**Four-wheel mobile robot chassis**

**Who and why**
- Schools, clubs and hobbyists need a ready rolling base for their own computer, motor driver and battery.

**Use**
- Payload: 0.5 kg, electronics included.
- At least 0.5 m/s on a level floor at 6 V.
- Turns on the spot, fully loaded, on floors with friction up to 0.8.
- Dry indoor floors. At least 18 mm of ground clearance for door strips and cables.

**Limits**
- Fits a 220 x 220 mm shelf space, 90 mm high.
- At most 400 g without payload.

**Electrical**
- 6 V nominal, 9 V at most, from the buyer's two-channel driver.
- About 4 W running free at 6 V.
- A wheel held briefly at 9 V must break nothing.

**Must fit**
- Boards fixed with M2.5 or M3 screws, without drilling. This includes a single-board computer with a 58 x 49 mm hole pattern.
- A covered place for a 50 x 50 x 15 mm motor driver.
- Drives and wheels must swap with common hobby "TT" spares:
  - shaft 5.4 mm, with flats 3.7 mm apart from 10 to 18.3 mm either side of the body's middle;
  - body faces 18.6 mm apart;
  - two 3 mm holes, 17.5 mm apart, 20 mm behind the axle;
  - a 4 mm locating boss, 11 mm behind the axle.

**Volume and cost**
- 10,000 a year.
- Factory cost at most 14 USD.

**Maker**
- A hobby-kit maker with plastics and small-metalwork shops.
- Assembly is by hand, with screwdrivers and an arbor press. Nothing may need curing time.
- Every tool must pay back within a year.

---

**What a turn asks of each wheel**

With 332 g of chassis and 0.5 kg of payload, each wheel carries 0.832 x 9.81 / 4 = 2.04 N. At friction 0.8 it grips with 1.63 N. Turning on the spot drags the wheels sideways, and this is the hardest lasting duty. I count each wheel's whole grip as sideways drag, which gives the most that a turn can take. The other case is a wheel held at 9 V.

| Steering and drive | Result |
|---|---|
| Steered front axle | Can't turn on the spot |
| Two driven wheels, two idle | Each driven wheel needs about 2.5 N of push but grips with 1.6 N |
| Four driven wheels, sides at different speeds | 1.27 N each, no linkage: chosen |

The two motors on each side share one driver channel.

**Only one place for the axles**

The plates have slots on a 14 mm grid, and each drive bolts to that grid 20 mm from its axle. The motor's rear shaft reaches 54 mm from the axle.

- Axles 48 mm from the centre: front and rear motors overlap by 12 mm.
- 76 mm: a turn takes 0.052 N m a wheel, more than the motors can sustain.
- 62 mm: 16 mm remains between the shafts, and a turn takes 1.63 x 62 / 79.5 x 0.0335 = 0.043 N m.

The motors point inward. Pointing outward at this wheelbase they would make the chassis 232 mm long.

**A tyre between 60 and 70 mm**

The lowest parts, the bracket ends, hang 12 mm below the axle. So 18 mm of clearance needs a 60 mm tyre. Above about 70 mm, the turning torque passes what the motors can sustain. I choose 67 mm. The tyre is hollow: filling its 23 cm³ cavity would add over 90 g for four wheels and break the 400 g limit.

**49:1 in an 18.6 mm body**

A bought size 130 brushed motor runs at 9100 rpm at 6 V and draws 0.16 A free. Four take 4 x 6 x 0.16 = 3.8 W.

A crown gear turns the drive through a right angle, and three spur stages follow: 9:32, 10:26, 13:23 and 9:27, or 49.07:1. The wheel runs at 185 rpm. Leaving out the 13:23 stage would cut the lasting torque to 0.028 N m, too little to turn.

Each spur pair has 36 teeth of module 0.6. The shifted pinions set their axes 11 mm apart, so every gear but the motor's pinion sits on one of two 2 mm pins. The second pin stands behind the required locating boss, which holds its end.

| At one wheel | Needed | Available |
|---|---|---|
| Turn with payload | 0.043 N m | 0.045 N m, a quarter of stall at 6 V |
| Held at 9 V | 0.29 N m | Last pinion's roots at 45 MPa, 52 with the load at the tip; acetal yields at 65 |
| Shaft flats, held | 0.29 N m | 32 MPa in shear, counted as a 3.7 mm round with a 2 mm hole; the limit is about 37 |

The root figure is 35.8 N / (4.7 mm face x 0.6 module x form factor 0.28).

**Carrying an overhung wheel**

The wheel's middle is 27 mm from the gearbox seam. In a turn the wheel puts 8.2 N on the outboard bearing, and the output gear's tooth force up to 5 N more. Over 5.4 x 3.7 mm, 13 N gives 0.65 MPa at 0.05 m/s. I choose greased plain bores, as ball bearings would add cost; their wear in ABS isn't shown and needs a running test. The outboard bore reaches into a recess in the output gear to gain length.

A steel pin joins the two shaft ends and carries the second gear. It bottoms in both, so pushing on a wheel can't pinch that gear. In a turn it bends with about 7 N x 11.1 mm, or 99 MPa.

**Plate, deck and brackets**

Cut aluminium plates would need 194 slots made in every chassis. A mould forms each plate's slots in one shot, which suits the cost aim. The base plate is 112 x 140 mm and the deck 112 x 56 mm, both 3.5 mm thick. Pockets in both faces leave 1.5 mm webs. At rest the wheels bend the base with at most 4.08 N x 79.5 mm = 324 N mm. On its weakest row (I at least 118 mm⁴) that gives 4.8 MPa. In a turn one wheel's side force adds 1.63 x 51 = 83 N mm to its half of the row: (162 + 83) x 1.75 / 59 = 7.3 MPa.

A 58 x 49 mm board set square meets only two slots, because 49 mm is three and a half pitches. So the base plate has two round 3.3 mm holes, 7 mm ahead of its middle, for the other two corners. Their cells have no pockets, or the board's spacers would stand 1 mm lower there.

The deck stands 20 mm up on four brass posts. Their screws sit at the slots' inner ends, so it can't slide outward or inward.

Legs moulded on the plate would make a broken leg cost the whole plate. Separate aluminium brackets carry the drives instead. Notches in both edges let one bracket clear the motor strap's hook at all four corners.

| Piece | Material | Process and what it asks |
|---|---|---|
| Base plate, deck | ABS | Injection moulding; 1° draft, sunk gates |
| Standoff | Brass C360 | Sawn hexagon bar, turned and tapped from each end |
| Motor bracket | Aluminium 5052-H32, 1.5 mm | Progressive die; 1.5 mm inside bend |
| Gear case, gear cover | ABS | Injection moulding; walls of 1 to 1.2 mm, bosses along the draw |
| Motor strap | TPU | Injection moulding in its U shape |
| Gears, free shaft end | Acetal | Injection moulding; rounded roots, cored shafts |
| Rim | ABS | Injection moulding; two slides form the tyre channel |
| Tyre | Natural rubber | Pressed; stripped off its core |

At 10,000 chassis a year, most of these tools make 40,000 pieces.

**Bought parts and wires**

Motors, dowel pins, screws and nuts are bought. Both pins are 2 x 18 mm, held to ±0.05 mm in length because the output pin sets the second gear's end play. The machine screws have nylon patches: liquid thread lock crazes ABS and needs time to cure.

The chassis ends electrically at eight solder tags. The buyer leads two wires from each motor up through the slots. One side draws 0.32 A free, before gear drag, and 2.4 A stalled at 6 V, or 3.6 A at 9 V.

**Building and repair**

1. Press the pinion on the motor shaft to a stop, and the output pin into the free shaft end.
2. Lay pins, gears and motor into the case, pressing the output gear on its pin. Grease them, then close the cover with two screws.
3. Hook on the strap and bolt on the bracket.
4. Fix the posts and the four drives to the base plate, the posts at the end farther from its two round holes.
5. Screw on the deck, which covers the rear bracket screws.
6. Stretch the tyres over the rims and push the wheels on, backing each free shaft end.

A front drive comes off by three screws, once any computer that covers them is off. A rear one needs the deck off first.

**Against the brief**

| Target | Verdict |
|---|---|
| 220 x 220 x 90 mm | Met: 184 x 191 x 77.4 mm, screw heads included |
| 400 g | Met: 332 g |
| 0.5 kg payload | Met for strength: about 7 MPa in the base plate in a turn, 22 if the slots' notches treble it; ABS yields at about 40. Creep under a standing load is still to be worked out |
| 0.5 m/s at 6 V | Met: 0.65 m/s free; at 0.5 m/s each wheel still has 0.04 N m for drag |
| Turn on the spot | To be tested: 0.043 of 0.045 N m with the load centred leaves only about 5% in hand, and the lasting torque depends on how hot the motors get; if too hot, a stronger motor must be ordered |
| 18 mm clearance | Met: 21.5 mm under the brackets |
| About 4 W free | Not shown: the bare motors take 3.8 W, and gear drag, still to be measured, adds to it |
| Held wheel at 9 V | Spur gears and shaft met by calculation for a steady stall; the rotor's jolt when a turning wheel is grabbed must still be worked out; the crown mesh, the rim's socket and the motor pinion's grip on its shaft to be tested. The motor can't stay stalled: at 9 V it takes 9 x 1.8 = 16 W and can burn fingers. So the motors are ordered with a resettable fuse built in, since assembly has no soldering. It must carry a lasting turn at 0.42 A and open in a stall, which takes 1.2 A at 6 V: to be tested, with how hot the motor gets first and what speed it costs |
| M2.5 and M3 without drilling | Met on the slot grid |
| 58 x 49 mm computer | Met: set square ahead of the deck, with two screws in slots and two in the round holes, on spacers that clear the 3 mm bracket screw heads |
| Covered driver space | Met: 60 mm between posts, 56 mm deep, 17 mm over the screw heads |
| TT spares | Met at the shaft, holes, boss and faces, but not by the screws: in a spare without sunk seats they end 0.5 mm inside the nut, so M3x25 must be supplied |
| 14 USD | Not costed; moulded plates, plain bores and one drive for all corners serve it, but parts and labour must be priced before release |
| Tools paid back in a year | Not shown: each tool's price must be set against its yearly saving |
| Screwdrivers, arbor press, no curing | Met: all joints are pressed, hooked or screwed |

Two more weak spots remain. The wheel's push fit is estimated at 40 N but may range from 8 to 67 N with moulding tolerances, so the socket's ribs must be fitted at the first shots, which the drawing doesn't ask yet. The gearbox halves have no seal, and dry indoor floors can be dusty: a dust test must show whether seam and shafts need lips.

design.py (build123d, millimetres) builds the pieces and their assembly, and ends with product, the parts list, where each made piece names the folder of its shop programs. Its other words: bodies: what moves as one, the first standing still; joins: how the copies of a body hold; joints: a tree, each at 0 in the pose drawn; couples: gears, screws, belts and cables; rolls: how it runs on the floor; cables: drawn only; order: each copy with the way it comes from, and how far; show: about six seconds of the product at work; along: threaded on before the wire is fixed; carries: the load of its use; yearly: how many are made in a year; spec: the ratings, loads, sizes and flows of such a product; drives: what moves each axis; tools: tool points with their payload; tolerances: datums, sizes and fits that matter, by piece. Part 1 of 2:

FILE: design.py
"""Four-wheel skid-steer robot chassis with four 49:1 gearmotors, standing on its wheels.

x runs to its right, y from the deck end (-y) to the front (+y), z up. Each drive has a frame of its own:
the origin on the axle in the gearbox's seam, Z outboard, X toward the nose, the motor at -X.
"""
import math
from functools import cache

from build123d import *
from build123d import SkipClean


DRAFT, BORE_DRAFT = 1, 0.6  # degrees, on moulded walls and in bores
OVERRUN = 0.2  # of a cutting body past the face that it cuts
BASE = (Align.CENTER, Align.CENTER, Align.MIN)

# Plates
GRID = 14
CELLS_ACROSS, PLATE_CELLS, DECK_CELLS = 8, 10, 4
PLATE_T, PLATE_R = 3.5, 4
SLOT_L, SLOT_W = 7.3, 3.3  # for M3 and M2.5 screws
POCKET, POCKET_R, POCKET_DEPTH, POCKET_SLOPE = 8.4, 1.8, 1, 42
DIMPLE_D, DIMPLE_DEPTH, DIMPLE_PIP, DIMPLE_PITCH = 3, 0.3, 1, 4 * GRID
BOARD_L, BOARD_W = 58, 49  # a computer's hole pattern: two of its screws sit in slots, the other two in holes of their own
BOARD_HOLES = [(GRID / 2 + s * BOARD_L / 2, 4 * GRID - BOARD_W) for s in (1, -1)]

# Standoffs and their screws
STANDOFF_L, STANDOFF_AF, STANDOFF_CHAMFER = 20, 4.7, 0.15
STANDOFF_M, STANDOFF_PITCH, STANDOFF_DRILL = 2.5, 0.45, 2.05
STANDOFF_THREAD, STANDOFF_HOLE = 6, 7.5  # depths
# Each screw lies against the inner end of its slot: post and head bear on three sides, and the deck can't slide
STANDOFF_X, STANDOFF_Y = 2.5 * GRID - (SLOT_L - STANDOFF_M) / 2 + 0.1, GRID
DECK_Y = (DECK_CELLS - PLATE_CELLS) * GRID / 2

# Bracket
SHEET, BEND_R = 1.5, 1.5
BRACKET_W, FOOT_L, LEG_L, BRACKET_R = 20, 19.2, 28, 4
NOTCH_R, NOTCH_LIP = 4, 2
BRACKET_HOLE = 3.2
FOOT_HOLE_X, FOOT_HOLE_STEP, FOOT_HOLE_Y = 10.2, 5, 6  # middle hole from the leg's face; the four round it
AXLE_DROP = 16  # axle below the plate
BRACKET_Y = 3 * GRID
FOOT_SCREW_L, MOUNT_SCREW_L = 10, 22

# Gearbox, with the standard TT mounting face and shaft
BOX_W, BOX_H, BOX_REAR, NOSE_R = 18.6, 22.4, -25.7, 4.5
BOX_WALL, BULKHEAD = 1.2, 1.3
BEARING_D, CASE_BEARING_H, COVER_BEARING_H = 8, 1.7, 2.8  # the shaft's bosses inside; the longer one carries the wheel
NECK_D, NECK_W, NECK_END = 22.2, 17, -37.2
TAB_L, TAB_W, TAB_T, TAB_HOLE = 5, 5.2, 2.8, 2.6
MOUNT_X, MOUNT_Y, MOUNT_HOLE, MOUNT_BOSS = -20, 8.75, 3.1, 5
MOUNT_HEAD, MOUNT_SINK = 5.9, 1  # the heads' seats, sunk so that each screw passes its nut by one pitch and no more
LOCATOR_D, LOCATOR_H = 4, 1.8
HOOK_X, HOOK_POST, HOOK_LIP, HOOK_W, HOOK_GAP, HOOK_H = -30.8, 1.8, 1.6, 5, 1, 2.4
CASE_SCREW_X, CASE_SCREW_Y, CASE_SCREW_BOSS = -22.6, 5.3, 4.6
CASE_SCREW_PILOT, CASE_SCREW_CLEAR, CASE_SCREW_HEAD, CASE_SCREW_SINK = 1.7, 2.4, 4.4, 3.2  # pilot, clearance and depth
PEGS = [(x, side * y) for x, y in ((8.4, 8.4), (-23.7, 9.1)) for side in (1, -1)]
PEG_D, PEG_H, PEG_POST, PEG_PLAY = 1.5, 2, 3.4, 0.1
SHAFT_D, SHAFT_FLATS, SHAFT_TIP, SHAFT_SHOULDER = 5.4, 3.7, 18.3, 10
SHAFT_CORE_D = 1.8
RUN_PLAY, PIN_PLAY, LEAD_IN = 0.1, 0.05, 0.3  # on the diameter, in gears and bearings and in the lay pin's sockets
END_PLAY, SPINDLE_PLAY = 0.12, 0.2  # at each face of an idle gear, and at each end of the output shaft
PIN_PRESS, PINION_PRESS, HUB_PRESS = 0.03, 0.01, 0.01  # the pinion is held by a knurl, and the hub by ribs
BOX_FACE, BOX_NOSE = BOX_W / 2, BOX_H / 2
CEILING = BOX_FACE - BOX_WALL

# Gear train, 9:32, 10:26, 13:23 and 9:27, 49:1 in all
# With a wheel held at 9 V (0.29 N m) the roots of the three spur stages bear 29, 38 and 45 MPa; acetal yields at 65.
# With every play taken up, the contact ratio of each mesh stays above 1.1.
MODULE, MOTOR_MODULE, PRESSURE_ANGLE = 0.6, 0.5, 20
TOOTH_THINNING, ROOT_RADIUS = 0.04, 0.3  # mm, and modules
MOTOR_TEETH, CROWN_TEETH = 9, 32
CROWN_PINION_TEETH, SECOND_TEETH = 10, 26
SECOND_PINION_TEETH, THIRD_TEETH = 13, 23
THIRD_PINION_TEETH, OUTPUT_TEETH = 9, 27
MOTOR_SHIFT, PINION_SHIFT = 0.2, 0.35  # the shifted pinions set the spur stages 11 apart
LAY_X = -11
PIN_D, PIN_L, PIN_CHAMFER, PIN_ROOM = 2, 18, 0.2, 0.5  # the cover's socket leaves room over the lay pin
PIN_L_LIMIT = 0.05  # plus or minus, as ordered for both pins: the output pin's length sets the second gear's end play
LAY_PIN_Z, OUTPUT_PIN_Z = -8.2, -7
CROWN_Z, CROWN_TIP_Z = -5.6, -1.85  # the crown's hub stands on its post, where the teeth's thrust keeps it
CROWN_D, CROWN_DISC, CROWN_TOOTH_H = 17.6, 1.2, 1.2
CROWN_TOOTH = ((7.7, 1, 0.4), (8.7, 1.6, 0.22))  # radius, width at the root, width at the tip
CROWN_HUB_L = CROWN_TIP_Z - CROWN_TOOTH_H - CROWN_DISC - CROWN_Z
SECOND_Z, SECOND_FACE, THIRD_FACE, GEAR_GAP = -1.4, 1.6, 2.3, 0.3
THIRD_Z = SECOND_Z + SECOND_FACE + GEAR_GAP
OUTPUT_Z = THIRD_Z + THIRD_FACE + GEAR_GAP
OUTPUT_FACE = CEILING - GEAR_GAP - OUTPUT_Z
OUTPUT_WEB = CEILING - COVER_BEARING_H - SPINDLE_PLAY - OUTPUT_Z
OUTPUT_RECESS_D = 11  # the cover's bearing reaches into it
GEAR_HUB, SHAFT_NOSE_D, COLLAR_D, COLLAR_T = 4.4, 3.7, 7.6, 1.2
COLLAR_Z = CEILING - CASE_BEARING_H - SPINDLE_PLAY - COLLAR_T
MOTOR_PINION_L, MOTOR_PINION_D, THIRD_PINION_D = 3, 5.8, 7
RATIO = CROWN_TEETH / MOTOR_TEETH * SECOND_TEETH / CROWN_PINION_TEETH * THIRD_TEETH / SECOND_PINION_TEETH * OUTPUT_TEETH / THIRD_PINION_TEETH

# Motor, size 130
MOTOR_X = -25.8  # the strap holds it against the drafted bulkhead
MOTOR_D, MOTOR_FLATS = 20, 15
MOTOR_PLAY, PILOT_PLAY = 0.1, 0.05  # in the cradle, and round the front boss that locates it
CAN_L, CAN_WALL, CAP_L, CAP_WALL, CAP_R = 19.6, 0.5, 5.6, 1.2, 2.2
FRONT_BOSS_D, FRONT_BOSS_H, REAR_BOSS_D, REAR_BOSS_H = 6, 1.6, 10, 1.8
MOTOR_SHAFT_D, MOTOR_SHAFT_REAR = 2, -28.2
MOTOR_SHAFT_FRONT, MOTOR_SHAFT_LIMIT = 6.5, 0.3  # plus or minus, as ordered: the shaft always ends inside the pinion
PINION_GAUGE = 7  # +-0.05, from the can's face to the pinion's end with the rotor pushed forward: clear of the third gear
CAN_TAB_W, CAP_GROOVE = 2.6, 1.6
TAG_X, TAG_Z, TAG_W, TAG_T, TAG_OUT = 6.2, -21.8, 2.4, 0.3, 2.8
HOLDER_H = 1.8  # the brush holder's ridge between the tags
CORE_D, CORE_L, CORE_Z, POLE_W, SHOE_T, AIR_GAP = 12.6, 9, -9.5, 2, 1, 0.35
MAGNET_L, MAGNET_W, COMMUTATOR_D, BUSH_D, BUSH_L = 12, 11, 3.6, 4.6, 1.6
POLES, COIL_T, COIL_L, COMMUTATOR_L, SLEEVE_D = 3, 1.8, 2.4, 5, 2.8
ROTOR_PLAY, ROTOR_FLOAT_LIMIT = 0.1, 0.3  # at each bush, and the most in all, as ordered
KNURL_TEETH, KNURL_D, KNURL_L = 8, 2.15, 2  # on the shaft, under the pinion
MOTOR_L = CAN_L + CAP_L
MOTOR_PINION_Z = PINION_GAUGE - ROTOR_PLAY - MOTOR_PINION_L

# Motor strap
STRAP_T, STRAP_W, STRAP_RING = 1.1, 9, 15.4
STRAP_END_T, STRAP_END_L, STRAP_END_W, STRAP_BAR = 0.8, 11, 12, 3.5
STRAP_EYE_L, STRAP_EYE_W = 5.6, 5.6
STRAP_STRETCH = 0.6  # of each taut leg: together they press the motor home with about 8 N

# Wheel
TYRE_D, WHEEL_W, WHEEL_Z = 67, 25, 27
SHOULDER_R, SHOULDER_SLOPE = 2.6, 20
TYRE_WALL, TYRE_STRETCH = 2.2, 0.55
RING_GROOVES, CROSS_GROOVES = (-7.7, -3.5, 0, 3.5, 7.7), 45
GROOVE_W, GROOVE_DEPTH, RING_DEPTH, GROOVE_WAVE = 0.7, 0.6, 0.35, 2.4
RIM_D, RIM_BORE, LEDGE_D, LEDGE_DEPTH, LEDGE_T = 52.5, 45.6, 42.2, 2, 1.8
RIM_SEAT_D, RIM_WALL, FLANGE_T = 48.6, 1.3, 1
SPOKES, SPOKE_TIP_W, SPOKE_FLARE, SPOKE_ROOT_R, SPOKE_SINK = 5, 5.8, 11, 2.8, 0.4
SPOKE_DIMPLE_R, SPOKE_DIMPLE_D, SPOKE_EDGE = 15, 1.3, 0.3
WELL_D, WELL_DEPTH, BUTTON_D, BUTTON_SINK = 17.5, 5.5, 9.6, 2
HUB_D = 9
HUB_CORE_D, SOCKET_MOUTH = 3.4, 4
HUB_RIB_R, HUB_RIB_H, HUB_RIB_PITCH = 0.4, 0.07, 2  # two ribs on each flat of the socket; the wheel goes on and off with about 40 N
HUB_END = SHAFT_SHOULDER - WHEEL_Z

AXLE_Z = TYRE_D / 2
AXLE_Y = BRACKET_Y - MOUNT_X
BRACKET_X = 2 * GRID + FOOT_HOLE_X + FOOT_HOLE_STEP
DRIVE_X = BRACKET_X + BOX_FACE
PLATE_Z = AXLE_Z + AXLE_DROP
DECK_Z = PLATE_Z + PLATE_T + STANDOFF_L
FOOT_HOLES = [(-FOOT_HOLE_X, 0), *((-FOOT_HOLE_X - FOOT_HOLE_STEP, s * FOOT_HOLE_Y) for s in (1, -1))]
SPARE_HOLES = [(-FOOT_HOLE_X + FOOT_HOLE_STEP, s * FOOT_HOLE_Y) for s in (1, -1)]
# name, side (x), end (y), angle at which the wheel stands
CORNERS = [("front left", -1, 1, 2), ("front right", 1, 1, 62), ("rear right", 1, -1, 48), ("rear left", -1, -1, 14)]


def lean(height, angle=DRAFT):
    """How far a drafted wall moves over its height."""
    return height * math.tan(math.radians(angle))


def polar(radius, angle):
    return radius * math.cos(angle), radius * math.sin(angle)


def level(z):
    return Plane.XY.offset(z)


def flatted(diameter, flats):
    """A circle with two flats, square to Y."""
    with BuildSketch() as outline:
        Circle(diameter / 2)
        Rectangle(diameter + 1, flats, mode=Mode.INTERSECT)
    return outline.sketch


def bore(diameter, depth):
    """A hole from z = 0 upward, with its lead-in."""
    with BuildPart() as hole:
        Cylinder(diameter / 2, depth, align=BASE)
        Cone(diameter / 2 + LEAD_IN, diameter / 2, LEAD_IN, align=BASE)
    return hole.part


# ---------------------------------------------------------------- Frame

def grid_plate(cells, dimples, dimple_face, holes=()):
    """A slotted plate; the cells that have a round hole stay at full thickness."""
    with BuildPart() as pocket:
        with BuildSketch(level(-OVERRUN)):
            RectangleRounded(POCKET, POCKET, POCKET_R)
        extrude(amount=POCKET_DEPTH + OVERRUN)
        draft(pocket.faces().sort_by(Axis.Z)[1:-1], Plane.XY, POCKET_SLOPE)
    with BuildPart() as slot:
        with BuildSketch(level(-OVERRUN)):
            SlotOverall(SLOT_L, SLOT_W)
        extrude(amount=PLATE_T + 2 * OVERRUN)
        draft(slot.faces().sort_by(Axis.Z)[1:-1], Plane.XY, -DRAFT)
    with BuildPart() as hole:
        with Locations((0, 0, -OVERRUN)):
            Cone(SLOT_W / 2, SLOT_W / 2 + lean(PLATE_T + 2 * OVERRUN), PLATE_T + 2 * OVERRUN, align=BASE)
    faces = {"under": Plane.XY, "top": Plane((0, 0, PLATE_T), (1, 0, 0), (0, 0, -1))}
    pockets = [face.location * at for face in faces.values() for at in GridLocations(GRID, GRID, CELLS_ACROSS, cells)]
    cuts = [*(at * slot.part for at in GridLocations(GRID, GRID, CELLS_ACROSS, cells - 1)),
            *(at * Rot(0, 0, 90) * slot.part for at in GridLocations(GRID, GRID, CELLS_ACROSS - 1, cells)),
            *(at * pocket.part for at in pockets if all(math.dist((at.position.X, at.position.Y), place) > GRID / 2 for place in holes)),
            *(Pos(x, y, 0) * hole.part for x, y in holes)]
    with SkipClean(), BuildPart() as plate:
        with BuildSketch():
            RectangleRounded(CELLS_ACROSS * GRID, cells * GRID, PLATE_R)
        extrude(amount=PLATE_T, taper=DRAFT)
        with Locations(faces[dimple_face]), GridLocations(DIMPLE_PITCH, DIMPLE_PITCH, 2, dimples):
            Cone(DIMPLE_D / 2, DIMPLE_D / 2 - DIMPLE_DEPTH, DIMPLE_DEPTH, align=BASE, mode=Mode.SUBTRACT)
            with Locations((0, 0, DIMPLE_DEPTH / 3)):
                Cylinder(DIMPLE_PIP / 2, DIMPLE_DEPTH, align=BASE)
        add(cuts, mode=Mode.SUBTRACT)
    return plate.part


def make_base_plate():
    return grid_plate(PLATE_CELLS, 2, "under", BOARD_HOLES)


def make_deck():
    return grid_plate(DECK_CELLS, 1, "top")


def make_standoff():
    corner = STANDOFF_AF / math.sqrt(3)
    face = corner - STANDOFF_CHAMFER
    with BuildPart() as standoff:
        with BuildSketch():
            RegularPolygon(corner, 6)
        extrude(amount=STANDOFF_L)
        with BuildSketch(Plane.XZ):
            for z, way in ((0, 1), (STANDOFF_L, -1)):
                Polygon((face, z), (face + 2 * STANDOFF_CHAMFER, z), (face + 2 * STANDOFF_CHAMFER, z + way * 2 * STANDOFF_CHAMFER), align=None)
                point = STANDOFF_DRILL / 2 / math.tan(math.radians(59))
                bore = [(0, 0), (STANDOFF_M / 2, 0), (STANDOFF_M / 2, STANDOFF_THREAD), (STANDOFF_DRILL / 2, STANDOFF_THREAD),
                        (STANDOFF_DRILL / 2, STANDOFF_HOLE), (0, STANDOFF_HOLE + point)]
                Polygon(*[(r, z + way * depth) for r, depth in bore], align=None)
        revolve(axis=Axis.Z, mode=Mode.SUBTRACT)
    return standoff.part


def make_bracket():
    """The foot lies under z = 0 and points to -X; the leg hangs down with its outer face at x = 0."""
    bend = BEND_R + SHEET
    with BuildPart() as bracket:
        with BuildSketch(level(-SHEET)) as foot:
            with Locations((-(FOOT_L + bend) / 2, 0)):
                Rectangle(FOOT_L - bend, BRACKET_W)
            fillet(foot.vertices().group_by(Axis.X)[0], BRACKET_R)
            with Locations(*FOOT_HOLES, *SPARE_HOLES):
                Circle(BRACKET_HOLE / 2, mode=Mode.SUBTRACT)
        extrude(amount=SHEET)
        with BuildSketch(Plane.XZ):
            with Locations((-bend, -bend)):
                Circle(bend)
                Circle(BEND_R, mode=Mode.SUBTRACT)
                Rectangle(bend, bend, align=Align.MIN, mode=Mode.INTERSECT)
        extrude(amount=BRACKET_W / 2, both=True)
        with BuildSketch(Plane.YZ.offset(-SHEET)) as leg:
            with Locations((0, -(LEG_L + bend) / 2)):
                Rectangle(BRACKET_W, LEG_L - bend)
            fillet(leg.vertices().group_by(Axis.Y)[0], BRACKET_R)
            with Locations((BRACKET_W / 2, -AXLE_DROP), (-BRACKET_W / 2, -AXLE_DROP)):
                Circle(NOTCH_R, mode=Mode.SUBTRACT)
            fillet(leg.vertices().filter_by(lambda v: abs(abs(v.Y + AXLE_DROP) - NOTCH_R) < 0.01), NOTCH_LIP)
            with Locations((0, -AXLE_DROP + MOUNT_Y), (0, -AXLE_DROP - MOUNT_Y)):
                Circle(BRACKET_HOLE / 2, mode=Mode.SUBTRACT)
        extrude(amount=SHEET)
    return bracket.part


# ---------------------------------------------------------------- Gearbox housing

MOUNTS = [(MOUNT_X, s * MOUNT_Y) for s in (1, -1)]
CASE_SCREWS = [(CASE_SCREW_X, s * CASE_SCREW_Y) for s in (1, -1)]


def cradle(diameter, width, x_from, x_to):
    """The upper half of a flat-sided barrel along X, with drafted ends."""
    with BuildPart() as barrel:
        with BuildSketch(Plane.YZ.offset(x_from)):
            add(flatted(diameter, width))
        extrude(amount=x_to - x_from)
        with BuildSketch():
            with Locations(((x_from + x_to) / 2, 0)):
                Rectangle(x_to - x_from, 2 * diameter)
        extrude(amount=width, taper=DRAFT, mode=Mode.INTERSECT)
    return barrel.part


def hanging_boss(diameter):
    """A boss from the seam up into the floor, thickest at its root."""
    with BuildPart() as boss:
        Cone(diameter / 2, diameter / 2 + lean(CEILING + 0.5), CEILING + 0.5, align=BASE)
    return boss.part


def hook_window():
    """The room under the hook's lip, which runs on through the neck's wall."""
    with BuildPart() as window:
        with BuildSketch(level(NECK_W / 2 + HOOK_GAP)):
            with Locations((HOOK_X, 0)):
                Rectangle(HOOK_LIP + 0.1, HOOK_W + 0.2, align=(Align.MIN, Align.CENTER))
        extrude(amount=-HOOK_GAP - 1.5, taper=-3.5)
    return window.part


@cache
def gear_chamber():
    """The room round the gears, between the bosses of screws and pegs."""
    with BuildPart() as room:
        with BuildSketch() as plan:
            with Locations((BOX_REAR + BULKHEAD, 0)):
                Rectangle(BOX_NOSE - BOX_WALL - BOX_REAR - BULKHEAD, BOX_H - 2 * BOX_WALL, align=(Align.MIN, Align.CENTER))
            fillet(plan.vertices().group_by(Axis.X)[-1], NOSE_R - BOX_WALL)
        extrude(amount=CEILING, taper=DRAFT)
        for diameter, places in ((MOUNT_BOSS, MOUNTS), (CASE_SCREW_BOSS, CASE_SCREWS), (PEG_POST, PEGS)):
            with Locations(*places):
                add(hanging_boss(diameter), mode=Mode.SUBTRACT)
    return room.solids().sort_by(SortBy.VOLUME)[-1]


@cache
def housing_half():
    """What case and cover share. The seam is at z = 0 and the floor on top."""
    with BuildPart() as half:
        with BuildSketch() as plan:
            with Locations((BOX_REAR, 0)):
                Rectangle(BOX_NOSE - BOX_REAR, BOX_H, align=(Align.MIN, Align.CENTER))
            fillet(plan.vertices().group_by(Axis.X)[-1], NOSE_R)
            fillet(plan.vertices().group_by(Axis.X)[0], 0.8)
        extrude(amount=BOX_FACE, taper=DRAFT)
        fillet(half.edges().group_by(Axis.Z)[-1], 0.5)
        add(cradle(NECK_D, NECK_W, NECK_END, BOX_REAR + 1))
        # Nose tab
        with BuildSketch() as tab:
            with Locations((BOX_NOSE + TAB_L / 2 - 0.5, 0)):
                RectangleRounded(TAB_L + 1, TAB_W, 0.6)
        extrude(amount=TAB_T / 2, taper=DRAFT)
        with Locations((BOX_NOSE + TAB_L / 2, 0)):
            Cylinder(TAB_HOLE / 2, TAB_T, align=BASE, mode=Mode.SUBTRACT)
        # Gear chamber, motor cradle and the seat of the motor's front boss
        add(gear_chamber(), mode=Mode.SUBTRACT)
        add(cradle(MOTOR_D + MOTOR_PLAY, MOTOR_FLATS + MOTOR_PLAY, NECK_END - 1, BOX_REAR), mode=Mode.SUBTRACT)
        with BuildSketch(Plane.YZ.offset(BOX_REAR - 1)):
            Circle((FRONT_BOSS_D + PILOT_PLAY) / 2)
        extrude(amount=FRONT_BOSS_H + 1.2, mode=Mode.SUBTRACT)
        # Strap hook, over a window through which the mould forms its lip
        with BuildSketch(Plane.XZ):
            root, under, top = NECK_W / 2, NECK_W / 2 + HOOK_GAP, NECK_W / 2 + HOOK_H
            Polygon((HOOK_X - HOOK_POST, root), (HOOK_X, root), (HOOK_X, under), (HOOK_X + HOOK_LIP, under),
                    (HOOK_X + HOOK_LIP - 0.2, top), (HOOK_X - HOOK_POST + 0.8, top), align=None)
        extrude(amount=HOOK_W / 2, both=True)
        add(hook_window(), mode=Mode.SUBTRACT)
        with Locations(*MOUNTS):
            Cone(MOUNT_HOLE / 2 + lean(BOX_FACE, BORE_DRAFT), MOUNT_HOLE / 2, BOX_FACE, align=BASE, mode=Mode.SUBTRACT)
    return half.part


def make_gear_case():
    """The inboard half: pegs, screw bosses, the lay pin's post and the free end's bearing."""
    post = -CROWN_Z
    with BuildPart() as case:
        add(housing_half())
        with Locations((LAY_X, 0, post)):
            Cone(GEAR_HUB / 2, GEAR_HUB / 2 + 0.1, CEILING - post + 0.5, align=BASE)
            add(bore(PIN_D + PIN_PLAY, -LAY_PIN_Z - post), mode=Mode.SUBTRACT)
        with Locations((0, 0, CEILING - CASE_BEARING_H)):
            Cone(BEARING_D / 2, BEARING_D / 2 + 0.1, CASE_BEARING_H + 0.5, align=BASE)
            add(bore(SHAFT_D + RUN_PLAY, BOX_WALL + CASE_BEARING_H), mode=Mode.SUBTRACT)
        with Locations(*CASE_SCREWS):
            add(bore(CASE_SCREW_PILOT, CEILING - 0.6), mode=Mode.SUBTRACT)
        # Dimples over the nose pegs; the posts of the other two are cored out, under the bracket
        for x, y in PEGS:
            depth = DIMPLE_DEPTH if x > 0 else CEILING
            with Locations((x, y, BOX_FACE - depth)):
                Cone(PEG_D / 2 - lean(depth), PEG_D / 2, depth, align=BASE, mode=Mode.SUBTRACT)
        with BuildSketch():
            with Locations(*PEGS):
                Circle(PEG_D / 2)
        extrude(amount=-PEG_H)
        chamfer(case.edges().group_by(Axis.Z)[0], LEAD_IN)
    return case.part


def make_gear_cover():
    """The outboard half: peg sockets, sunk screw seats, the wheel's bearing, and the locating boss, which holds the lay pin."""
    seat = BOX_FACE - CASE_SCREW_SINK
    with BuildPart() as pads:
        with Locations(*[(x, y, seat - BOX_WALL) for x, y in CASE_SCREWS]):
            Cylinder(CASE_SCREW_HEAD / 2 + 0.9, CASE_SCREW_SINK, align=BASE)
        with Locations(*[(x, y, CEILING - MOUNT_SINK) for x, y in MOUNTS]):
            Cylinder(MOUNT_HEAD / 2 + 0.9, BOX_WALL, align=BASE)
        add(gear_chamber(), mode=Mode.INTERSECT)
    with BuildPart() as cover:
        add([housing_half(), pads.part])
        with Locations((LAY_X, 0, BOX_FACE)):
            Cone(LOCATOR_D / 2, LOCATOR_D / 2 - lean(LOCATOR_H), LOCATOR_H, align=BASE)
        fillet(cover.edges().group_by(Axis.Z)[-1], 0.4)
        with Locations((LAY_X, 0, CEILING)):
            add(bore(PIN_D + PIN_PLAY, LAY_PIN_Z + PIN_L + PIN_ROOM - CEILING), mode=Mode.SUBTRACT)
        with Locations((0, 0, CEILING - COVER_BEARING_H)):
            Cone(BEARING_D / 2, BEARING_D / 2 + 0.1, COVER_BEARING_H + 0.5, align=BASE)
            add(bore(SHAFT_D + RUN_PLAY, BOX_WALL + COVER_BEARING_H), mode=Mode.SUBTRACT)
        with BuildSketch(level(BOX_FACE - MOUNT_SINK)):
            with Locations(*[(x, y + math.copysign(MOUNT_HEAD / 2, y)) for x, y in MOUNTS]):
                SlotCenterToCenter(MOUNT_HEAD, MOUNT_HEAD, rotation=90)
        extrude(amount=MOUNT_SINK, mode=Mode.SUBTRACT)
        with Locations(*PEGS):
            socket, cored = PEG_H + LEAD_IN, 2 * PEG_H
            add(bore(PEG_D + PEG_PLAY, socket), mode=Mode.SUBTRACT)
            with Locations((0, 0, socket)):
                Cone(PEG_D / 2, PEG_D / 2 - lean(cored), cored, align=BASE, mode=Mode.SUBTRACT)
        with Locations(*CASE_SCREWS):
            Cone(CASE_SCREW_CLEAR / 2 + lean(seat, BORE_DRAFT), CASE_SCREW_CLEAR / 2, seat, align=BASE, mode=Mode.SUBTRACT)
            with Locations((0, 0, seat)):
                Cylinder(CASE_SCREW_HEAD / 2, CASE_SCREW_SINK, align=BASE, mode=Mode.SUBTRACT)
    return cover.part


def strap_line(depth, end_depth):
    """From the side, all that lies under a depth in the taut strap: it bears on the end cap's corners, the brush holder and the neck."""
    corner_x, corner_z = MOTOR_X - MOTOR_L + CAP_R, MOTOR_FLATS / 2 - CAP_R
    with BuildSketch() as line:
        with Locations((corner_x, corner_z), (corner_x, -corner_z), (MOTOR_X + TAG_Z, -corner_z - HOLDER_H)):
            Circle(CAP_R + depth)
        with Locations((NECK_END, 0)):
            Rectangle(0.1, NECK_W + 2 * end_depth, align=(Align.MIN, Align.CENTER))
        make_hull()
    return line.sketch


def make_strap():
    # Moulded in the U shape that it has on the motor, not flat
    eye = HOOK_X - STRAP_STRETCH  # drawn into the hook by what it stretches
    with BuildPart() as strap:
        with BuildSketch(Plane.XZ):
            add(strap_line(STRAP_T, STRAP_END_T))
            add(strap_line(0, 0), mode=Mode.SUBTRACT)
        extrude(amount=STRAP_RING / 2 + 1, both=True)
        with BuildSketch(Plane.YZ) as outline:
            Circle(STRAP_RING / 2)
            Rectangle(STRAP_W, 2 * NECK_W)
            fillet(outline.vertices().filter_by(lambda v: 1 < abs(v.Y) < STRAP_RING / 2), 2)
            Circle(REAR_BOSS_D / 2 + 0.05, mode=Mode.SUBTRACT)
        extrude(amount=2 * (MOTOR_X - MOTOR_L), mode=Mode.INTERSECT)
        with BuildSketch(level(NECK_W / 2), level(-NECK_W / 2 - STRAP_END_T)):
            with Locations((eye + STRAP_BAR - STRAP_END_L / 2, 0)):
                RectangleRounded(STRAP_END_L, STRAP_END_W, 1.5)
            with Locations((eye - STRAP_EYE_L / 2, 0)):
                RectangleRounded(STRAP_EYE_L, STRAP_EYE_W, 0.3, mode=Mode.SUBTRACT)
        extrude(amount=STRAP_END_T)
    return strap.part


# ---------------------------------------------------------------- Gears

def spur(teeth, shift=0, module=MODULE, tip_d=None):
    """Involute teeth with rounded roots, the first one on +X."""
    alpha, pitch = math.radians(PRESSURE_ANGLE), module * teeth / 2
    base, root = pitch * math.cos(alpha), pitch - module * (1.25 - shift)
    tip = tip_d / 2 if tip_d else pitch + module * (1 + shift)
    thickness = module * (math.pi / 2 + 2 * shift * math.tan(alpha)) - TOOTH_THINNING

    def half(r):
        roll = math.acos(min(1, base / r))
        return thickness / 2 / pitch + math.tan(alpha) - alpha - math.tan(roll) + roll

    flank = (root, base, (base + tip) / 2, tip)
    edges, step = [], 2 * math.pi / teeth
    for k in range(teeth):
        rising = [polar(r, k * step - half(r)) for r in flank]
        falling = [polar(r, k * step + half(r)) for r in reversed(flank)]
        edges += [Edge.make_line(*rising[:2]), Edge.make_three_point_arc(*rising[1:]), Edge.make_line(rising[-1], falling[0]),
                  Edge.make_three_point_arc(*falling[:3]), Edge.make_line(*falling[2:]),
                  Edge.make_line(falling[-1], polar(root, (k + 1) * step - half(root)))]
    outline = Face(Wire(edges))
    return outline.fillet_2d(ROOT_RADIUS * module, outline.vertices().filter_by(lambda v: math.hypot(v.X, v.Y) < root + 0.01))


def shaft_end(start, pin_end):
    """The TT output shaft, 5.4 with flats 3.7 apart, from z = start to its tip, which is cored nearly down to the pin."""
    core_l = SHAFT_TIP - pin_end - 1.2
    with BuildPart() as shaft:
        with Locations((0, 0, start)):
            Cylinder(SHAFT_D / 2, SHAFT_SHOULDER - start, align=BASE)
        with BuildSketch(level(SHAFT_SHOULDER)):
            add(flatted(SHAFT_D, SHAFT_FLATS))
        extrude(amount=SHAFT_TIP - SHAFT_SHOULDER)
        chamfer(shaft.edges().group_by(Axis.Z)[-1], 0.4)
        with Locations((0, 0, SHAFT_TIP - core_l)):
            Cone(SHAFT_CORE_D / 2 - lean(core_l, BORE_DRAFT), SHAFT_CORE_D / 2, core_l, align=BASE, mode=Mode.SUBTRACT)
    return shaft.part


def make_motor_pinion():
    with BuildPart() as pinion:
        extrude(spur(MOTOR_TEETH, MOTOR_SHIFT, MOTOR_MODULE, MOTOR_PINION_D), MOTOR_PINION_L)
        add(bore(MOTOR_SHAFT_D - PINION_PRESS, MOTOR_PINION_L), mode=Mode.SUBTRACT)
    return pinion.part


def make_crown_gear():
    """Hub, toothed disc and pinion; the hub's end is at z = 0."""
    height, face = THIRD_Z - END_PLAY - CROWN_Z, CROWN_HUB_L + CROWN_DISC
    with BuildPart() as tooth:
        for radius, root, tip in CROWN_TOOTH:
            with BuildSketch(Plane.YZ.offset(radius)):
                Polygon((-root / 2, face), (root / 2, face), (tip / 2, face + CROWN_TOOTH_H), (-tip / 2, face + CROWN_TOOTH_H), align=None)
        loft(ruled=True)
    with BuildPart() as crown:
        Cone(GEAR_HUB / 2, GEAR_HUB / 2 + lean(CROWN_HUB_L), CROWN_HUB_L, align=BASE)
        with Locations((0, 0, CROWN_HUB_L)):
            Cylinder(CROWN_D / 2, CROWN_DISC, align=BASE)
        with PolarLocations(0, CROWN_TEETH):
            add(tooth.part)
        with BuildSketch(level(face)):
            add(spur(CROWN_PINION_TEETH, PINION_SHIFT))
        extrude(amount=height - face)
        add(bore(PIN_D + RUN_PLAY, height), mode=Mode.SUBTRACT)
    return crown.part


def compound_gear(teeth, face, pinion, height):
    with BuildPart() as gear:
        extrude(spur(teeth), face)
        extrude(pinion, height)
        add(bore(PIN_D + RUN_PLAY, height), mode=Mode.SUBTRACT)
    return gear.part


def make_second_gear():
    return compound_gear(SECOND_TEETH, SECOND_FACE, spur(SECOND_PINION_TEETH, PINION_SHIFT), OUTPUT_Z - END_PLAY - SECOND_Z)


def make_third_gear():
    return compound_gear(THIRD_TEETH, THIRD_FACE, spur(THIRD_PINION_TEETH, PINION_SHIFT, tip_d=THIRD_PINION_D), CEILING - END_PLAY - THIRD_Z)


def make_output_gear():
    """Gear and wheel shaft in one, at its height in the drive's frame. The pin in it carries no drive torque."""
    web, depth = OUTPUT_Z + OUTPUT_WEB, OUTPUT_FACE - OUTPUT_WEB
    with BuildPart() as gear:
        with BuildSketch(level(OUTPUT_Z)):
            add(spur(OUTPUT_TEETH))
        extrude(amount=OUTPUT_FACE)
        with Locations((0, 0, web)):
            Cone(OUTPUT_RECESS_D / 2 - lean(depth), OUTPUT_RECESS_D / 2, depth, align=BASE, mode=Mode.SUBTRACT)
        add(shaft_end(OUTPUT_Z, OUTPUT_PIN_Z + PIN_L))
        fillet(gear.edges().filter_by(GeomType.CIRCLE).filter_by_position(Axis.Z, web - 0.01, web + 0.01), LEAD_IN)
        with Locations((0, 0, OUTPUT_Z)):
            add(bore(PIN_D - PIN_PRESS, OUTPUT_PIN_Z + PIN_L - OUTPUT_Z), mode=Mode.SUBTRACT)
    return gear.part


def make_free_shaft():
    """The inboard shaft end; z counts inboard from the seam. The pin bottoms in it and in the output gear, so a push on the wheel can't pinch the second gear."""
    nose, collar = END_PLAY - SECOND_Z, COLLAR_Z
    with BuildPart() as shaft:
        add(shaft_end(collar, -OUTPUT_PIN_Z))
        with Locations((0, 0, collar)):
            Cylinder(COLLAR_D / 2, COLLAR_T, align=BASE)
        with Locations((0, 0, nose)):
            Cone(SHAFT_NOSE_D / 2, SHAFT_NOSE_D / 2 + lean(collar - nose), collar - nose, align=BASE)
            add(bore(PIN_D - PIN_PRESS, -OUTPUT_PIN_Z - nose), mode=Mode.SUBTRACT)
    return shaft.part


# ---------------------------------------------------------------- Wheel

def spoke_window():
    """The opening between two spokes, about +X."""
    gap, flare = math.pi / SPOKES, math.radians(SPOKE_FLARE)
    x, y = polar(LEDGE_D / 2, gap - math.asin(SPOKE_TIP_W / LEDGE_D))
    with BuildSketch() as window:
        with BuildLine():
            Polyline((x, -y), (x - y / math.tan(gap + flare), 0), (x, y))
            ThreePointArc((x, y), (LEDGE_D / 2, 0), (x, -y))
        make_face()
        fillet(window.vertices().sort_by(Axis.X)[0], SPOKE_ROOT_R)
    return window.sketch


RIM_FACE = WHEEL_W / 2
STAR_Z, LEDGE_Z = RIM_FACE - SPOKE_SINK, RIM_FACE - LEDGE_DEPTH
WELL_Z = STAR_Z - WELL_DEPTH
DISH_BACK = [(LEDGE_D / 2 + 0.5, LEDGE_Z - LEDGE_T), (WELL_D / 2 + 1, WELL_Z - RIM_WALL)]


def make_rim():
    """The wheel's middle plane is at z = 0 and its show face on top."""
    bore, seat, flange, star = RIM_BORE / 2, RIM_SEAT_D / 2, RIM_D / 2, LEDGE_D / 2 - 0.4
    hub_l, socket_l = WELL_Z - RIM_WALL - HUB_END, SHAFT_TIP - SHAFT_SHOULDER + 0.3
    with BuildPart() as window:
        with BuildSketch(level(STAR_Z)):
            add(spoke_window())
        extrude(amount=-WELL_DEPTH - 2 * RIM_WALL, taper=DRAFT)
        with BuildSketch(level(STAR_Z)):
            offset(spoke_window(), SPOKE_EDGE, kind=Kind.INTERSECTION)
        extrude(amount=-2 * SPOKE_EDGE, taper=45)
    with BuildPart() as hollow:  # behind each spoke
        inner, outer = WELL_D / 2 + RIM_WALL, star - RIM_WALL
        half = [SPOKE_TIP_W / 2 - RIM_WALL + lean(star - r, SPOKE_FLARE) for r in (inner, outer)]
        with BuildSketch(level(WELL_Z - RIM_WALL)) as plan:
            Polygon((inner, -half[0]), (outer, -half[1]), (outer, half[1]), (inner, half[0]), align=None)
            fillet(plan.vertices(), 0.8)
        extrude(amount=WELL_DEPTH - 0.2, taper=DRAFT)
    with BuildPart() as rim:
        # Button, well, dished face, ledge, barrel with its two flanges, hub
        with BuildSketch(Plane.XZ) as section:
            Polygon((0, STAR_Z - BUTTON_SINK), (BUTTON_D / 2, STAR_Z - BUTTON_SINK), (BUTTON_D / 2 + 0.2, WELL_Z), (WELL_D / 2 - 0.3, WELL_Z),
                    (WELL_D / 2, STAR_Z), (star, STAR_Z), (star + 0.15, LEDGE_Z), (bore - 0.2, LEDGE_Z), (bore + 0.2, RIM_FACE),
                    (flange, RIM_FACE), (flange, RIM_FACE - FLANGE_T), (seat, RIM_FACE - RIM_WALL),
                    (seat, RIM_WALL - RIM_FACE), (flange, FLANGE_T - RIM_FACE), (flange, -RIM_FACE), (bore + 0.4, -RIM_FACE),
                    (bore, LEDGE_Z - LEDGE_T), *DISH_BACK, (HUB_D / 2 + lean(hub_l), WELL_Z - RIM_WALL), (HUB_D / 2, HUB_END), (0, HUB_END), align=None)
            corners = section.vertices()
            fillet(corners.group_by(Axis.Y)[-1], 0.5)
            fillet(corners.filter_by(lambda v: 0 < v.X < WELL_D / 2 + 0.1 and v.Y > WELL_Z - 0.1), 0.5)
        revolve(axis=Axis.Z)
        with PolarLocations(0, SPOKES, 180 / SPOKES):
            add(window.part, mode=Mode.SUBTRACT)
        with PolarLocations(0, SPOKES):
            add(hollow.part, mode=Mode.SUBTRACT)
            with Locations((SPOKE_DIMPLE_R, 0, STAR_Z - 0.5)):
                Cone(SPOKE_DIMPLE_D / 2 - 0.2, SPOKE_DIMPLE_D / 2, 0.5, align=BASE, mode=Mode.SUBTRACT)
        # Socket for the TT shaft with its crush ribs, and the core behind it
        with BuildSketch(level(HUB_END)):
            add(flatted(SHAFT_D - HUB_PRESS, SHAFT_FLATS))
            with GridLocations(HUB_RIB_PITCH, SHAFT_FLATS + 2 * (HUB_RIB_R - HUB_RIB_H), 2, 2):
                Circle(HUB_RIB_R, mode=Mode.SUBTRACT)
        extrude(amount=socket_l, mode=Mode.SUBTRACT)
        for depth, angle in ((SOCKET_MOUTH, BORE_DRAFT), (LEAD_IN + 0.1, 45)):
            with BuildSketch(level(HUB_END)):
                wider = 2 * lean(depth, angle) + 0.01
                add(flatted(SHAFT_D + wider, SHAFT_FLATS + wider))
            extrude(amount=depth, taper=angle, mode=Mode.SUBTRACT)
        with Locations((0, 0, HUB_END + socket_l)):
            core_l = STAR_Z - BUTTON_SINK - RIM_WALL - HUB_END - socket_l
            Cone(HUB_CORE_D / 2, HUB_CORE_D / 2 - lean(core_l, BORE_DRAFT), core_l, align=BASE, mode=Mode.SUBTRACT)
    return rim.part


TYRE_SIDE = RIM_FACE - 0.1
BEAD_R, BEAD_Z = RIM_SEAT_D / 2 - TYRE_STRETCH, TYRE_SIDE - TYRE_WALL - 0.6


def crowned(depth, side=TYRE_SIDE, shoulder=0):
    """The tyre's section up to a depth under the crown, filled to the axis."""
    top = TYRE_D / 2 - depth
    edge = math.sqrt(top ** 2 - side ** 2)  # the crown is a zone of a sphere
    with BuildSketch(Plane.XZ) as section:
        with BuildLine():
            Polyline((edge, side), (0, side), (0, -side), (edge, -side))
            ThreePointArc((edge, -side), (top, 0), (edge, side))
        make_face()
        if shoulder:
            fillet(section.vertices().group_by(Axis.X)[-1], shoulder)
    return section.sketch


def tread_section():
    """The crown between the outer ring grooves, and a sloping, rounded shoulder on each side."""
    z = RING_GROOVES[-1]
    r = math.sqrt((TYRE_D / 2) ** 2 - z ** 2)
    edge = r - lean(TYRE_SIDE - z, SHOULDER_SLOPE)
    with BuildSketch(Plane.XZ) as section:
        with BuildLine():
            Polyline((r, z), (edge, TYRE_SIDE), (0, TYRE_SIDE), (0, -TYRE_SIDE), (edge, -TYRE_SIDE), (r, -z))
            ThreePointArc((r, -z), (TYRE_D / 2, 0), (r, z))
        make_face()
        fillet(section.vertices().group_by(Axis.X)[1], SHOULDER_R)
    return section.sketch


def cross_groove():
    """One S-shaped groove, on +X."""
    side = TYRE_SIDE + 0.4
    with BuildPart() as groove:
        with BuildSketch(Plane.YZ.offset(RIM_D / 2)):
            with BuildLine():
                ends = []
                for shift in (GROOVE_W / 2, -GROOVE_W / 2):
                    ends.append([(shift - way * GROOVE_WAVE, way * side) for way in (1, -1)])
                    for way, end in zip((1, -1), ends[-1]):
                        TangentArc(end, (shift, 0), tangent=(0, -way))
                for pair in zip(*ends):
                    Line(*pair)
            make_face()
        extrude(amount=TYRE_D / 2 - RIM_D / 2 + 1)
        revolve(crowned(GROOVE_DEPTH, side + OVERRUN), Axis.Z, mode=Mode.SUBTRACT)
    return groove.part


def make_tyre():
    """A hollow tyre whose beads sit in the rim's channel, drawn into the seat by what they stretch."""
    lip = RIM_D / 2 - TYRE_STRETCH
    with BuildPart() as ring_grooves:
        with BuildSketch(Plane.XZ):
            with Locations(*[(TYRE_D / 2, z) for z in RING_GROOVES]):
                Rectangle(TYRE_D / 4, GROOVE_W)
        revolve(axis=Axis.Z)
        revolve(crowned(RING_DEPTH), Axis.Z, mode=Mode.SUBTRACT)
    with SkipClean(), BuildPart() as tyre:
        revolve(tread_section(), Axis.Z)
        revolve(crowned(TYRE_WALL, BEAD_Z, SHOULDER_R / 2), Axis.Z, mode=Mode.SUBTRACT)
        with BuildSketch(Plane.XZ):
            rebate = [(BEAD_R, RIM_FACE - RIM_WALL), (lip, RIM_FACE - FLANGE_T), (lip, RIM_FACE), (0, RIM_FACE)]
            Polygon(*[(r, -z) for r, z in reversed(rebate)], *rebate, align=None)
        revolve(axis=Axis.Z, mode=Mode.SUBTRACT)
        add(ring_grooves.part, mode=Mode.SUBTRACT)
        with PolarLocations(0, CROSS_GROOVES):
            add(cross_groove(), mode=Mode.SUBTRACT)
    return tyre.part


# ---------------------------------------------------------------- Bought motor
# Its shaft points along +Z from the front face at z = 0; the solder tags are on the -Y flat.

CAN_BORE = MOTOR_D - 2 * CAN_WALL
BUSH_PLACES = (FRONT_BOSS_H - CAN_WALL - BUSH_L, -MOTOR_L - BUSH_L + 0.6)


def make_motor_can():
    with BuildPart() as can:
        extrude(flatted(MOTOR_D, MOTOR_FLATS), -CAN_L)
        fillet(can.edges().group_by(Axis.Z)[-1], 0.8)
        Cylinder(FRONT_BOSS_D / 2, FRONT_BOSS_H, align=BASE)
        with BuildSketch(level(-CAN_L)):
            add(flatted(CAN_BORE, MOTOR_FLATS - 2 * CAN_WALL))
        extrude(amount=CAN_L - CAN_WALL, mode=Mode.SUBTRACT)
        with Locations((0, 0, BUSH_PLACES[0])):
            Cylinder(BUSH_D / 2, BUSH_L, align=BASE, mode=Mode.SUBTRACT)
        Cylinder(MOTOR_SHAFT_D / 2 + 0.3, FRONT_BOSS_H, align=BASE, mode=Mode.SUBTRACT)
        # Two tabs, notched free and bent into the end cap's grooves
        with PolarLocations(MOTOR_D / 2, 2), Locations((0, 0, -CAN_L)):
            Box(2, CAN_TAB_W + 1.8, 1.8, align=BASE, mode=Mode.SUBTRACT)
            with Locations((-0.05, 0, 1)):
                Box(CAN_WALL + 0.1, CAN_TAB_W, 0.8, align=(Align.MAX, Align.CENTER, Align.MIN))
                Box(CAP_GROOVE - 0.2, CAN_TAB_W, CAN_WALL, align=(Align.MAX, Align.CENTER, Align.MIN))
    return can.part


def make_motor_cap():
    spigot = 1.8
    with BuildPart() as cap:
        with BuildSketch(level(-MOTOR_L)):
            add(flatted(MOTOR_D, MOTOR_FLATS))
        extrude(amount=CAP_L)
        fillet(cap.edges().group_by(Axis.Z)[0], CAP_R)
        with BuildSketch(level(-CAN_L)):
            add(flatted(CAN_BORE, MOTOR_FLATS - 2 * CAN_WALL))
        extrude(amount=spigot)
        with Locations((0, 0, -MOTOR_L - REAR_BOSS_H)):
            Cylinder(REAR_BOSS_D / 2, REAR_BOSS_H, align=BASE)
            with Locations((0, -2.6, 0)):
                Box(REAR_BOSS_D, 1, 0.6, align=BASE, mode=Mode.SUBTRACT)
            Cylinder(MOTOR_SHAFT_D / 2 + 0.3, REAR_BOSS_H, align=BASE, mode=Mode.SUBTRACT)
        with BuildSketch(level(CAP_WALL - MOTOR_L)):
            add(flatted(MOTOR_D - 2 * CAP_GROOVE - 2, MOTOR_FLATS - 2 * CAP_WALL - 1))
        extrude(amount=CAP_L + spigot, mode=Mode.SUBTRACT)
        with Locations((0, 0, BUSH_PLACES[1])):
            Cylinder(BUSH_D / 2, BUSH_L + 1, align=BASE, mode=Mode.SUBTRACT)
        with PolarLocations(MOTOR_D / 2, 2), Locations((0, 0, -MOTOR_L)):
            Box(2 * CAP_GROOVE, CAN_TAB_W + 0.2, CAP_L + spigot, align=BASE, mode=Mode.SUBTRACT)
        for place in BRUSH_PLACES:
            add(place * make_motor_brush(), mode=Mode.SUBTRACT)
    return cap.part


def make_brush_holder():
    """What shows of it: a ridge on the end cap's flat, between the tags."""
    with BuildPart() as holder:
        with BuildSketch(Plane.YZ):
            with Locations((CAP_R - HOLDER_H - MOTOR_FLATS / 2, TAG_Z)):
                Circle(CAP_R)
            Rectangle(MOTOR_FLATS, 2 * MOTOR_L, mode=Mode.SUBTRACT)
        extrude(amount=TAG_X, both=True)
    return holder.part


BRUSH_PLACES = [Pos(0, 0, TAG_Z), Pos(0, 0, TAG_Z) * Rot(0, 180, 0)]


@cache
def make_motor_brush():
    """A leaf that lies on the commutator, in one with its pierced solder tag."""
    touch, root, out = COMMUTATOR_D / 2, -MOTOR_FLATS / 2 + 2.5, -MOTOR_FLATS / 2 - TAG_OUT
    with BuildPart() as brush:
        with BuildSketch():
            Polygon((touch, 2), (touch, root), (TAG_X, root), (TAG_X, out + TAG_W / 2), (TAG_X + TAG_T, out + TAG_W / 2),
                    (TAG_X + TAG_T, root + TAG_T), (touch + TAG_T, root + TAG_T), (touch + TAG_T, 2), align=None)
        extrude(amount=TAG_W / 2 - 0.3, both=True)
        with BuildSketch(Plane.YZ.offset(TAG_X)):
            with Locations((out + TAG_W / 2, 0)):
                Circle(TAG_W / 2)
        extrude(amount=TAG_T)
        with Locations(Plane.YZ.offset(TAG_X)), Locations((out + TAG_W / 2, 0)):
            Cylinder(TAG_W / 4, 1, mode=Mode.SUBTRACT)
    return brush.part


def make_motor_bush():
    with BuildPart() as bush:
        Cylinder(BUSH_D / 2, BUSH_L, align=BASE)
        Cylinder(MOTOR_SHAFT_D / 2 + 0.02, BUSH_L, align=BASE, mode=Mode.SUBTRACT)
    return bush.part


def make_motor_magnet():
    with BuildPart() as magnet:
        with BuildSketch(level(CORE_Z)):
            Circle(CAN_BORE / 2)
            Circle(CORE_D / 2 + AIR_GAP, mode=Mode.SUBTRACT)
            Rectangle(MOTOR_D, MAGNET_W, align=(Align.MIN, Align.CENTER), mode=Mode.INTERSECT)
        extrude(amount=MAGNET_L / 2, both=True)
    return magnet.part

def make_motor_rotor():
    """Shaft with its knurl, three-pole laminated core and the sleeve that sets the end play."""
    with BuildPart() as rotor:
        with BuildSketch(level(CORE_Z)):
            Circle(CORE_D / 2)
            Circle(CORE_D / 2 - SHOE_T, mode=Mode.SUBTRACT)
            with PolarLocations(CORE_D / 2, POLES, 180 / POLES):
                Rectangle(4 * SHOE_T, 2, mode=Mode.SUBTRACT)
            with PolarLocations(0, POLES):
                Rectangle(CORE_D / 2 - SHOE_T / 2, POLE_W, align=(Align.MIN, Align.CENTER))
            Circle(POLE_W)
        extrude(amount=CORE_L / 2, both=True)
        with Locations((0, 0, MOTOR_SHAFT_REAR)):
            Cylinder(MOTOR_SHAFT_D / 2, MOTOR_SHAFT_FRONT - MOTOR_SHAFT_REAR, align=BASE)
        chamfer([rotor.edges().sort_by(Axis.Z)[k] for k in (0, -1)], 0.25)
        rear = BUSH_PLACES[1] + BUSH_L + ROTOR_PLAY
        with Locations((0, 0, rear)):
            Cylinder(SLEEVE_D / 2, BUSH_PLACES[0] - ROTOR_PLAY - rear, align=BASE)
        with BuildSketch(level(MOTOR_PINION_Z + LEAD_IN)):
            with PolarLocations(KNURL_D / 2 - 0.2, KNURL_TEETH):
                RegularPolygon(0.2, 4)
        extrude(amount=KNURL_L)
    return rotor.part


def make_motor_coil():
    with BuildPart() as coil:
        with BuildSketch(Plane.YZ.offset(POLE_W)):
            with Locations((0, CORE_Z)):
                RectangleRounded(POLE_W + 2 * COIL_T, CORE_L + 2 * COIL_T, 2)
                Rectangle(POLE_W, CORE_L, mode=Mode.SUBTRACT)
        extrude(amount=COIL_L)
    return coil.part


def make_motor_commutator():
    """Three copper segments, their collar, and a riser to each coil."""
    start = TAG_Z - TAG_W + 0.6
    with BuildPart() as commutator:
        with Locations((0, 0, start)):
            Cylinder(COMMUTATOR_D / 2, COMMUTATOR_L, align=BASE)
            with PolarLocations(COMMUTATOR_D / 2, POLES, 180 / POLES):
                Box(0.5, 0.25, COMMUTATOR_L, align=BASE, mode=Mode.SUBTRACT)
        with Locations((0, 0, start + COMMUTATOR_L)):
            Cylinder(COMMUTATOR_D / 2 + 1, 0.8, align=BASE)
            with PolarLocations(POLE_W + TAG_T, POLES):
                Box(TAG_T, 0.8, CORE_Z - CORE_L / 2 - COIL_T - start - COMMUTATOR_L, align=BASE)
        Cylinder(SLEEVE_D / 2, 2 * MOTOR_L, mode=Mode.SUBTRACT)
    return commutator.part


# ---------------------------------------------------------------- Standard parts

def screw(d, length, head_d, head_h, edge, point=None):
    """Head on z = 0, shank down."""
    tip, run = point or (0.38 * d, 0.12 * d)
    with BuildPart() as blank:
        with BuildSketch(Plane.XZ) as section:
            Polygon((0, -length), (tip, -length), (d / 2, run - length), (d / 2, 0), (head_d / 2, 0), (head_d / 2, head_h), (0, head_h), align=None)
            fillet(section.vertices().group_by(Axis.Y)[-1].sort_by(Axis.X)[-1], edge)
        revolve(axis=Axis.Z)
    return blank.part


def make_cap_screw(length):
    with BuildPart() as cap_screw:
        add(screw(3, length, 5.5, 3, 0.3))
        with BuildSketch(level(3)):
            RegularPolygon(2.5 / 2, 6, major_radius=False)
        extrude(amount=-1.65, mode=Mode.SUBTRACT)
    return cap_screw.part


def cross_recessed(blank, top, span, depth):
    with BuildPart() as recessed:
        add(blank)
        with BuildSketch(Plane.XZ, Plane.YZ):
            Polygon((-span / 2, top), (-0.3, top - depth), (0.3, top - depth), (span / 2, top), align=None)
        extrude(amount=0.3, both=True, mode=Mode.SUBTRACT)
    return recessed.part


def make_standoff_screw():
    return cross_recessed(screw(STANDOFF_M, 8, 5, 0.9, 0.5), 0.9, 2.8, 1.3)


def make_case_screw():
    return cross_recessed(screw(2.2, 13, 4.2, 1.8, 0.8, (0.2, 1.76)), 1.8, 2.2, 1)


def make_nut():
    with BuildPart() as nut:
        with BuildSketch():
            RegularPolygon(5.5 / 2, 6, major_radius=False)
        extrude(amount=2.4)
        with BuildSketch(Plane.XZ):
            Polygon((1.5, 0), (2.7, 0), (3.3, 0.35), (3.3, 2.05), (2.7, 2.4), (1.5, 2.4), align=None)
        revolve(axis=Axis.Z, mode=Mode.INTERSECT)
    return nut.part


def make_pin():
    with BuildPart() as pin:
        Cylinder(PIN_D / 2, PIN_L, align=BASE)
        chamfer(pin.edges().filter_by(GeomType.CIRCLE), PIN_CHAMFER)
    return pin.part


# ---------------------------------------------------------------- Where the copies stand

FLIP = Rot(180, 0, 0)
MOTOR_PLACE = Plane((MOTOR_X, 0, 0), (0, 1, 0), (1, 0, 0)).location


class Drive:
    """One corner: the frames of its gearbox, bracket and motor, and of each turning part with its teeth in mesh."""

    def __init__(self, name, side, end, wheel):
        self.name, self.side, self.end = name, side, end
        self.box = Plane((side * DRIVE_X, end * AXLE_Y, AXLE_Z), (0, end, 0), (side, 0, 0)).location
        self.bracket = Pos(side * BRACKET_X, end * BRACKET_Y, PLATE_Z) * Rot(0, 0, 90 - 90 * side)
        self.motor = self.box * MOTOR_PLACE
        third = 180 / THIRD_PINION_TEETH - (wheel - 180) * OUTPUT_TEETH / THIRD_PINION_TEETH
        second = 180 + 180 / SECOND_PINION_TEETH - third * THIRD_TEETH / SECOND_PINION_TEETH
        crown = 180 / CROWN_PINION_TEETH - (second - 180) * SECOND_TEETH / CROWN_PINION_TEETH
        rotor = 180 / MOTOR_TEETH - 90 - (crown - 180) * CROWN_TEETH / MOTOR_TEETH
        self.axle = self.box * Rot(0, 0, wheel)
        self.third = self.box * Pos(LAY_X, 0, THIRD_Z) * Rot(0, 0, third)
        self.second = self.box * Pos(0, 0, SECOND_Z) * Rot(0, 0, second)
        self.crown = self.box * Pos(LAY_X, 0, CROWN_Z) * Rot(0, 0, crown)
        self.rotor = self.motor * Rot(0, 0, rotor)


DRIVES = [Drive(*corner) for corner in CORNERS]
STANDOFFS = [(x * STANDOFF_X, DECK_Y + y * STANDOFF_Y) for x in (1, -1) for y in (1, -1)]

if __name__ == "__main__":
    bracket, standoff, case, cover, strap = make_bracket(), make_standoff(), make_gear_case(), make_gear_cover(), make_strap()
    pinion, crown, second, third = make_motor_pinion(), make_crown_gear(), make_second_gear(), make_third_gear()
    output, free_shaft, rim, tyre = make_output_gear(), make_free_shaft(), make_rim(), make_tyre()
    can, cap, brush, bush, magnet = make_motor_can(), make_motor_cap(), make_motor_brush(), make_motor_bush(), make_motor_magnet()
    rotor, coil, commutator, holder = make_motor_rotor(), make_motor_coil(), make_motor_commutator(), make_brush_holder()
    foot_screw, motor_screw, nut = make_cap_screw(FOOT_SCREW_L), make_cap_screw(MOUNT_SCREW_L), make_nut()
    standoff_screw, case_screw, pin = make_standoff_screw(), make_case_screw(), make_pin()
    assembly = Compound(children=[
        Pos(0, 0, PLATE_Z) * make_base_plate(),  # Base plate-1
        Pos(0, DECK_Y, DECK_Z) * make_deck(),  # Deck-1
        *[Pos(x, y, PLATE_Z + PLATE_T) * standoff for x, y in STANDOFFS],  # Standoff
        *[Pos(x, y, PLATE_Z) * FLIP * standoff_screw for x, y in STANDOFFS],  # Standoff screw
        *[Pos(x, y, DECK_Z + PLATE_T) * standoff_screw for x, y in STANDOFFS],  # Standoff screw
        *[d.bracket * bracket for d in DRIVES],  # Motor bracket
        *[d.bracket * Pos(x, y, PLATE_T) * foot_screw for d in DRIVES for x, y in FOOT_HOLES],  # Bracket screw
        *[d.bracket * Pos(x, y, -SHEET) * FLIP * nut for d in DRIVES for x, y in FOOT_HOLES],  # Nut
        *[d.box * Pos(x, y, BOX_FACE - MOUNT_SINK) * motor_screw for d in DRIVES for x, y in MOUNTS],  # Gearbox screw
        *[d.box * Pos(x, y, -BOX_FACE - SHEET) * FLIP * nut for d in DRIVES for x, y in MOUNTS],  # Nut
        *[d.box * FLIP * case for d in DRIVES],  # Gear case
        *[d.box * cover for d in DRIVES],  # Gear cover
        *[d.box * Pos(x, y, BOX_FACE - CASE_SCREW_SINK) * case_screw for d in DRIVES for x, y in CASE_SCREWS],  # Case screw
        *[d.box * strap for d in DRIVES],  # Motor strap
        *[d.box * Pos(LAY_X, 0, LAY_PIN_Z) * pin for d in DRIVES],  # Lay pin
        *[d.crown * crown for d in DRIVES],  # Crown gear
        *[d.second * second for d in DRIVES],  # Second gear
        *[d.third * third for d in DRIVES],  # Third gear
        *[d.axle * output for d in DRIVES],  # Output gear
        *[d.axle * Pos(0, 0, OUTPUT_PIN_Z) * pin for d in DRIVES],  # Output pin
        *[d.axle * FLIP * free_shaft for d in DRIVES],  # Free shaft end
        *[d.axle * Pos(0, 0, WHEEL_Z) * rim for d in DRIVES],  # Rim
        *[d.axle * Pos(0, 0, WHEEL_Z) * tyre for d in DRIVES],  # Tyre
        *[d.rotor * Pos(0, 0, MOTOR_PINION_Z) * pinion for d in DRIVES],  # Motor pinion
        *[d.motor * can for d in DRIVES],  # Motor can
        *[d.motor * cap for d in DRIVES],  # Motor end cap
        *[d.motor * holder for d in DRIVES],  # Motor brush holder
        *[d.motor * place * brush for d in DRIVES for place in BRUSH_PLACES],  # Motor brush
        *[d.motor * Pos(0, 0, z) * bush for d in DRIVES for z in BUSH_PLACES],  # Motor bush
        *[d.motor * Rot(0, 0, turn) * magnet for d in DRIVES for turn in (0, 180)],  # Motor magnet
        *[d.rotor * rotor for d in DRIVES],  # Motor rotor
        *[d.rotor * Rot(0, 0, turn) * coil for d in DRIVES for turn in range(0, 360, 360 // POLES)],  # Motor coil
        *[d.rotor * commutator for d in DRIVES],  # Motor commutator
    ])


# ---------------------------------------------------------------- Product

VOLTS, MOST_VOLTS, MOTOR_RPM, FREE_AMPS, STALL_AMPS = 6, 9, 9100, 0.16, 1.2
LASTING_AMPS = round(FREE_AMPS + (STALL_AMPS - FREE_AMPS) / 4, 2)  # at a quarter of the stall torque
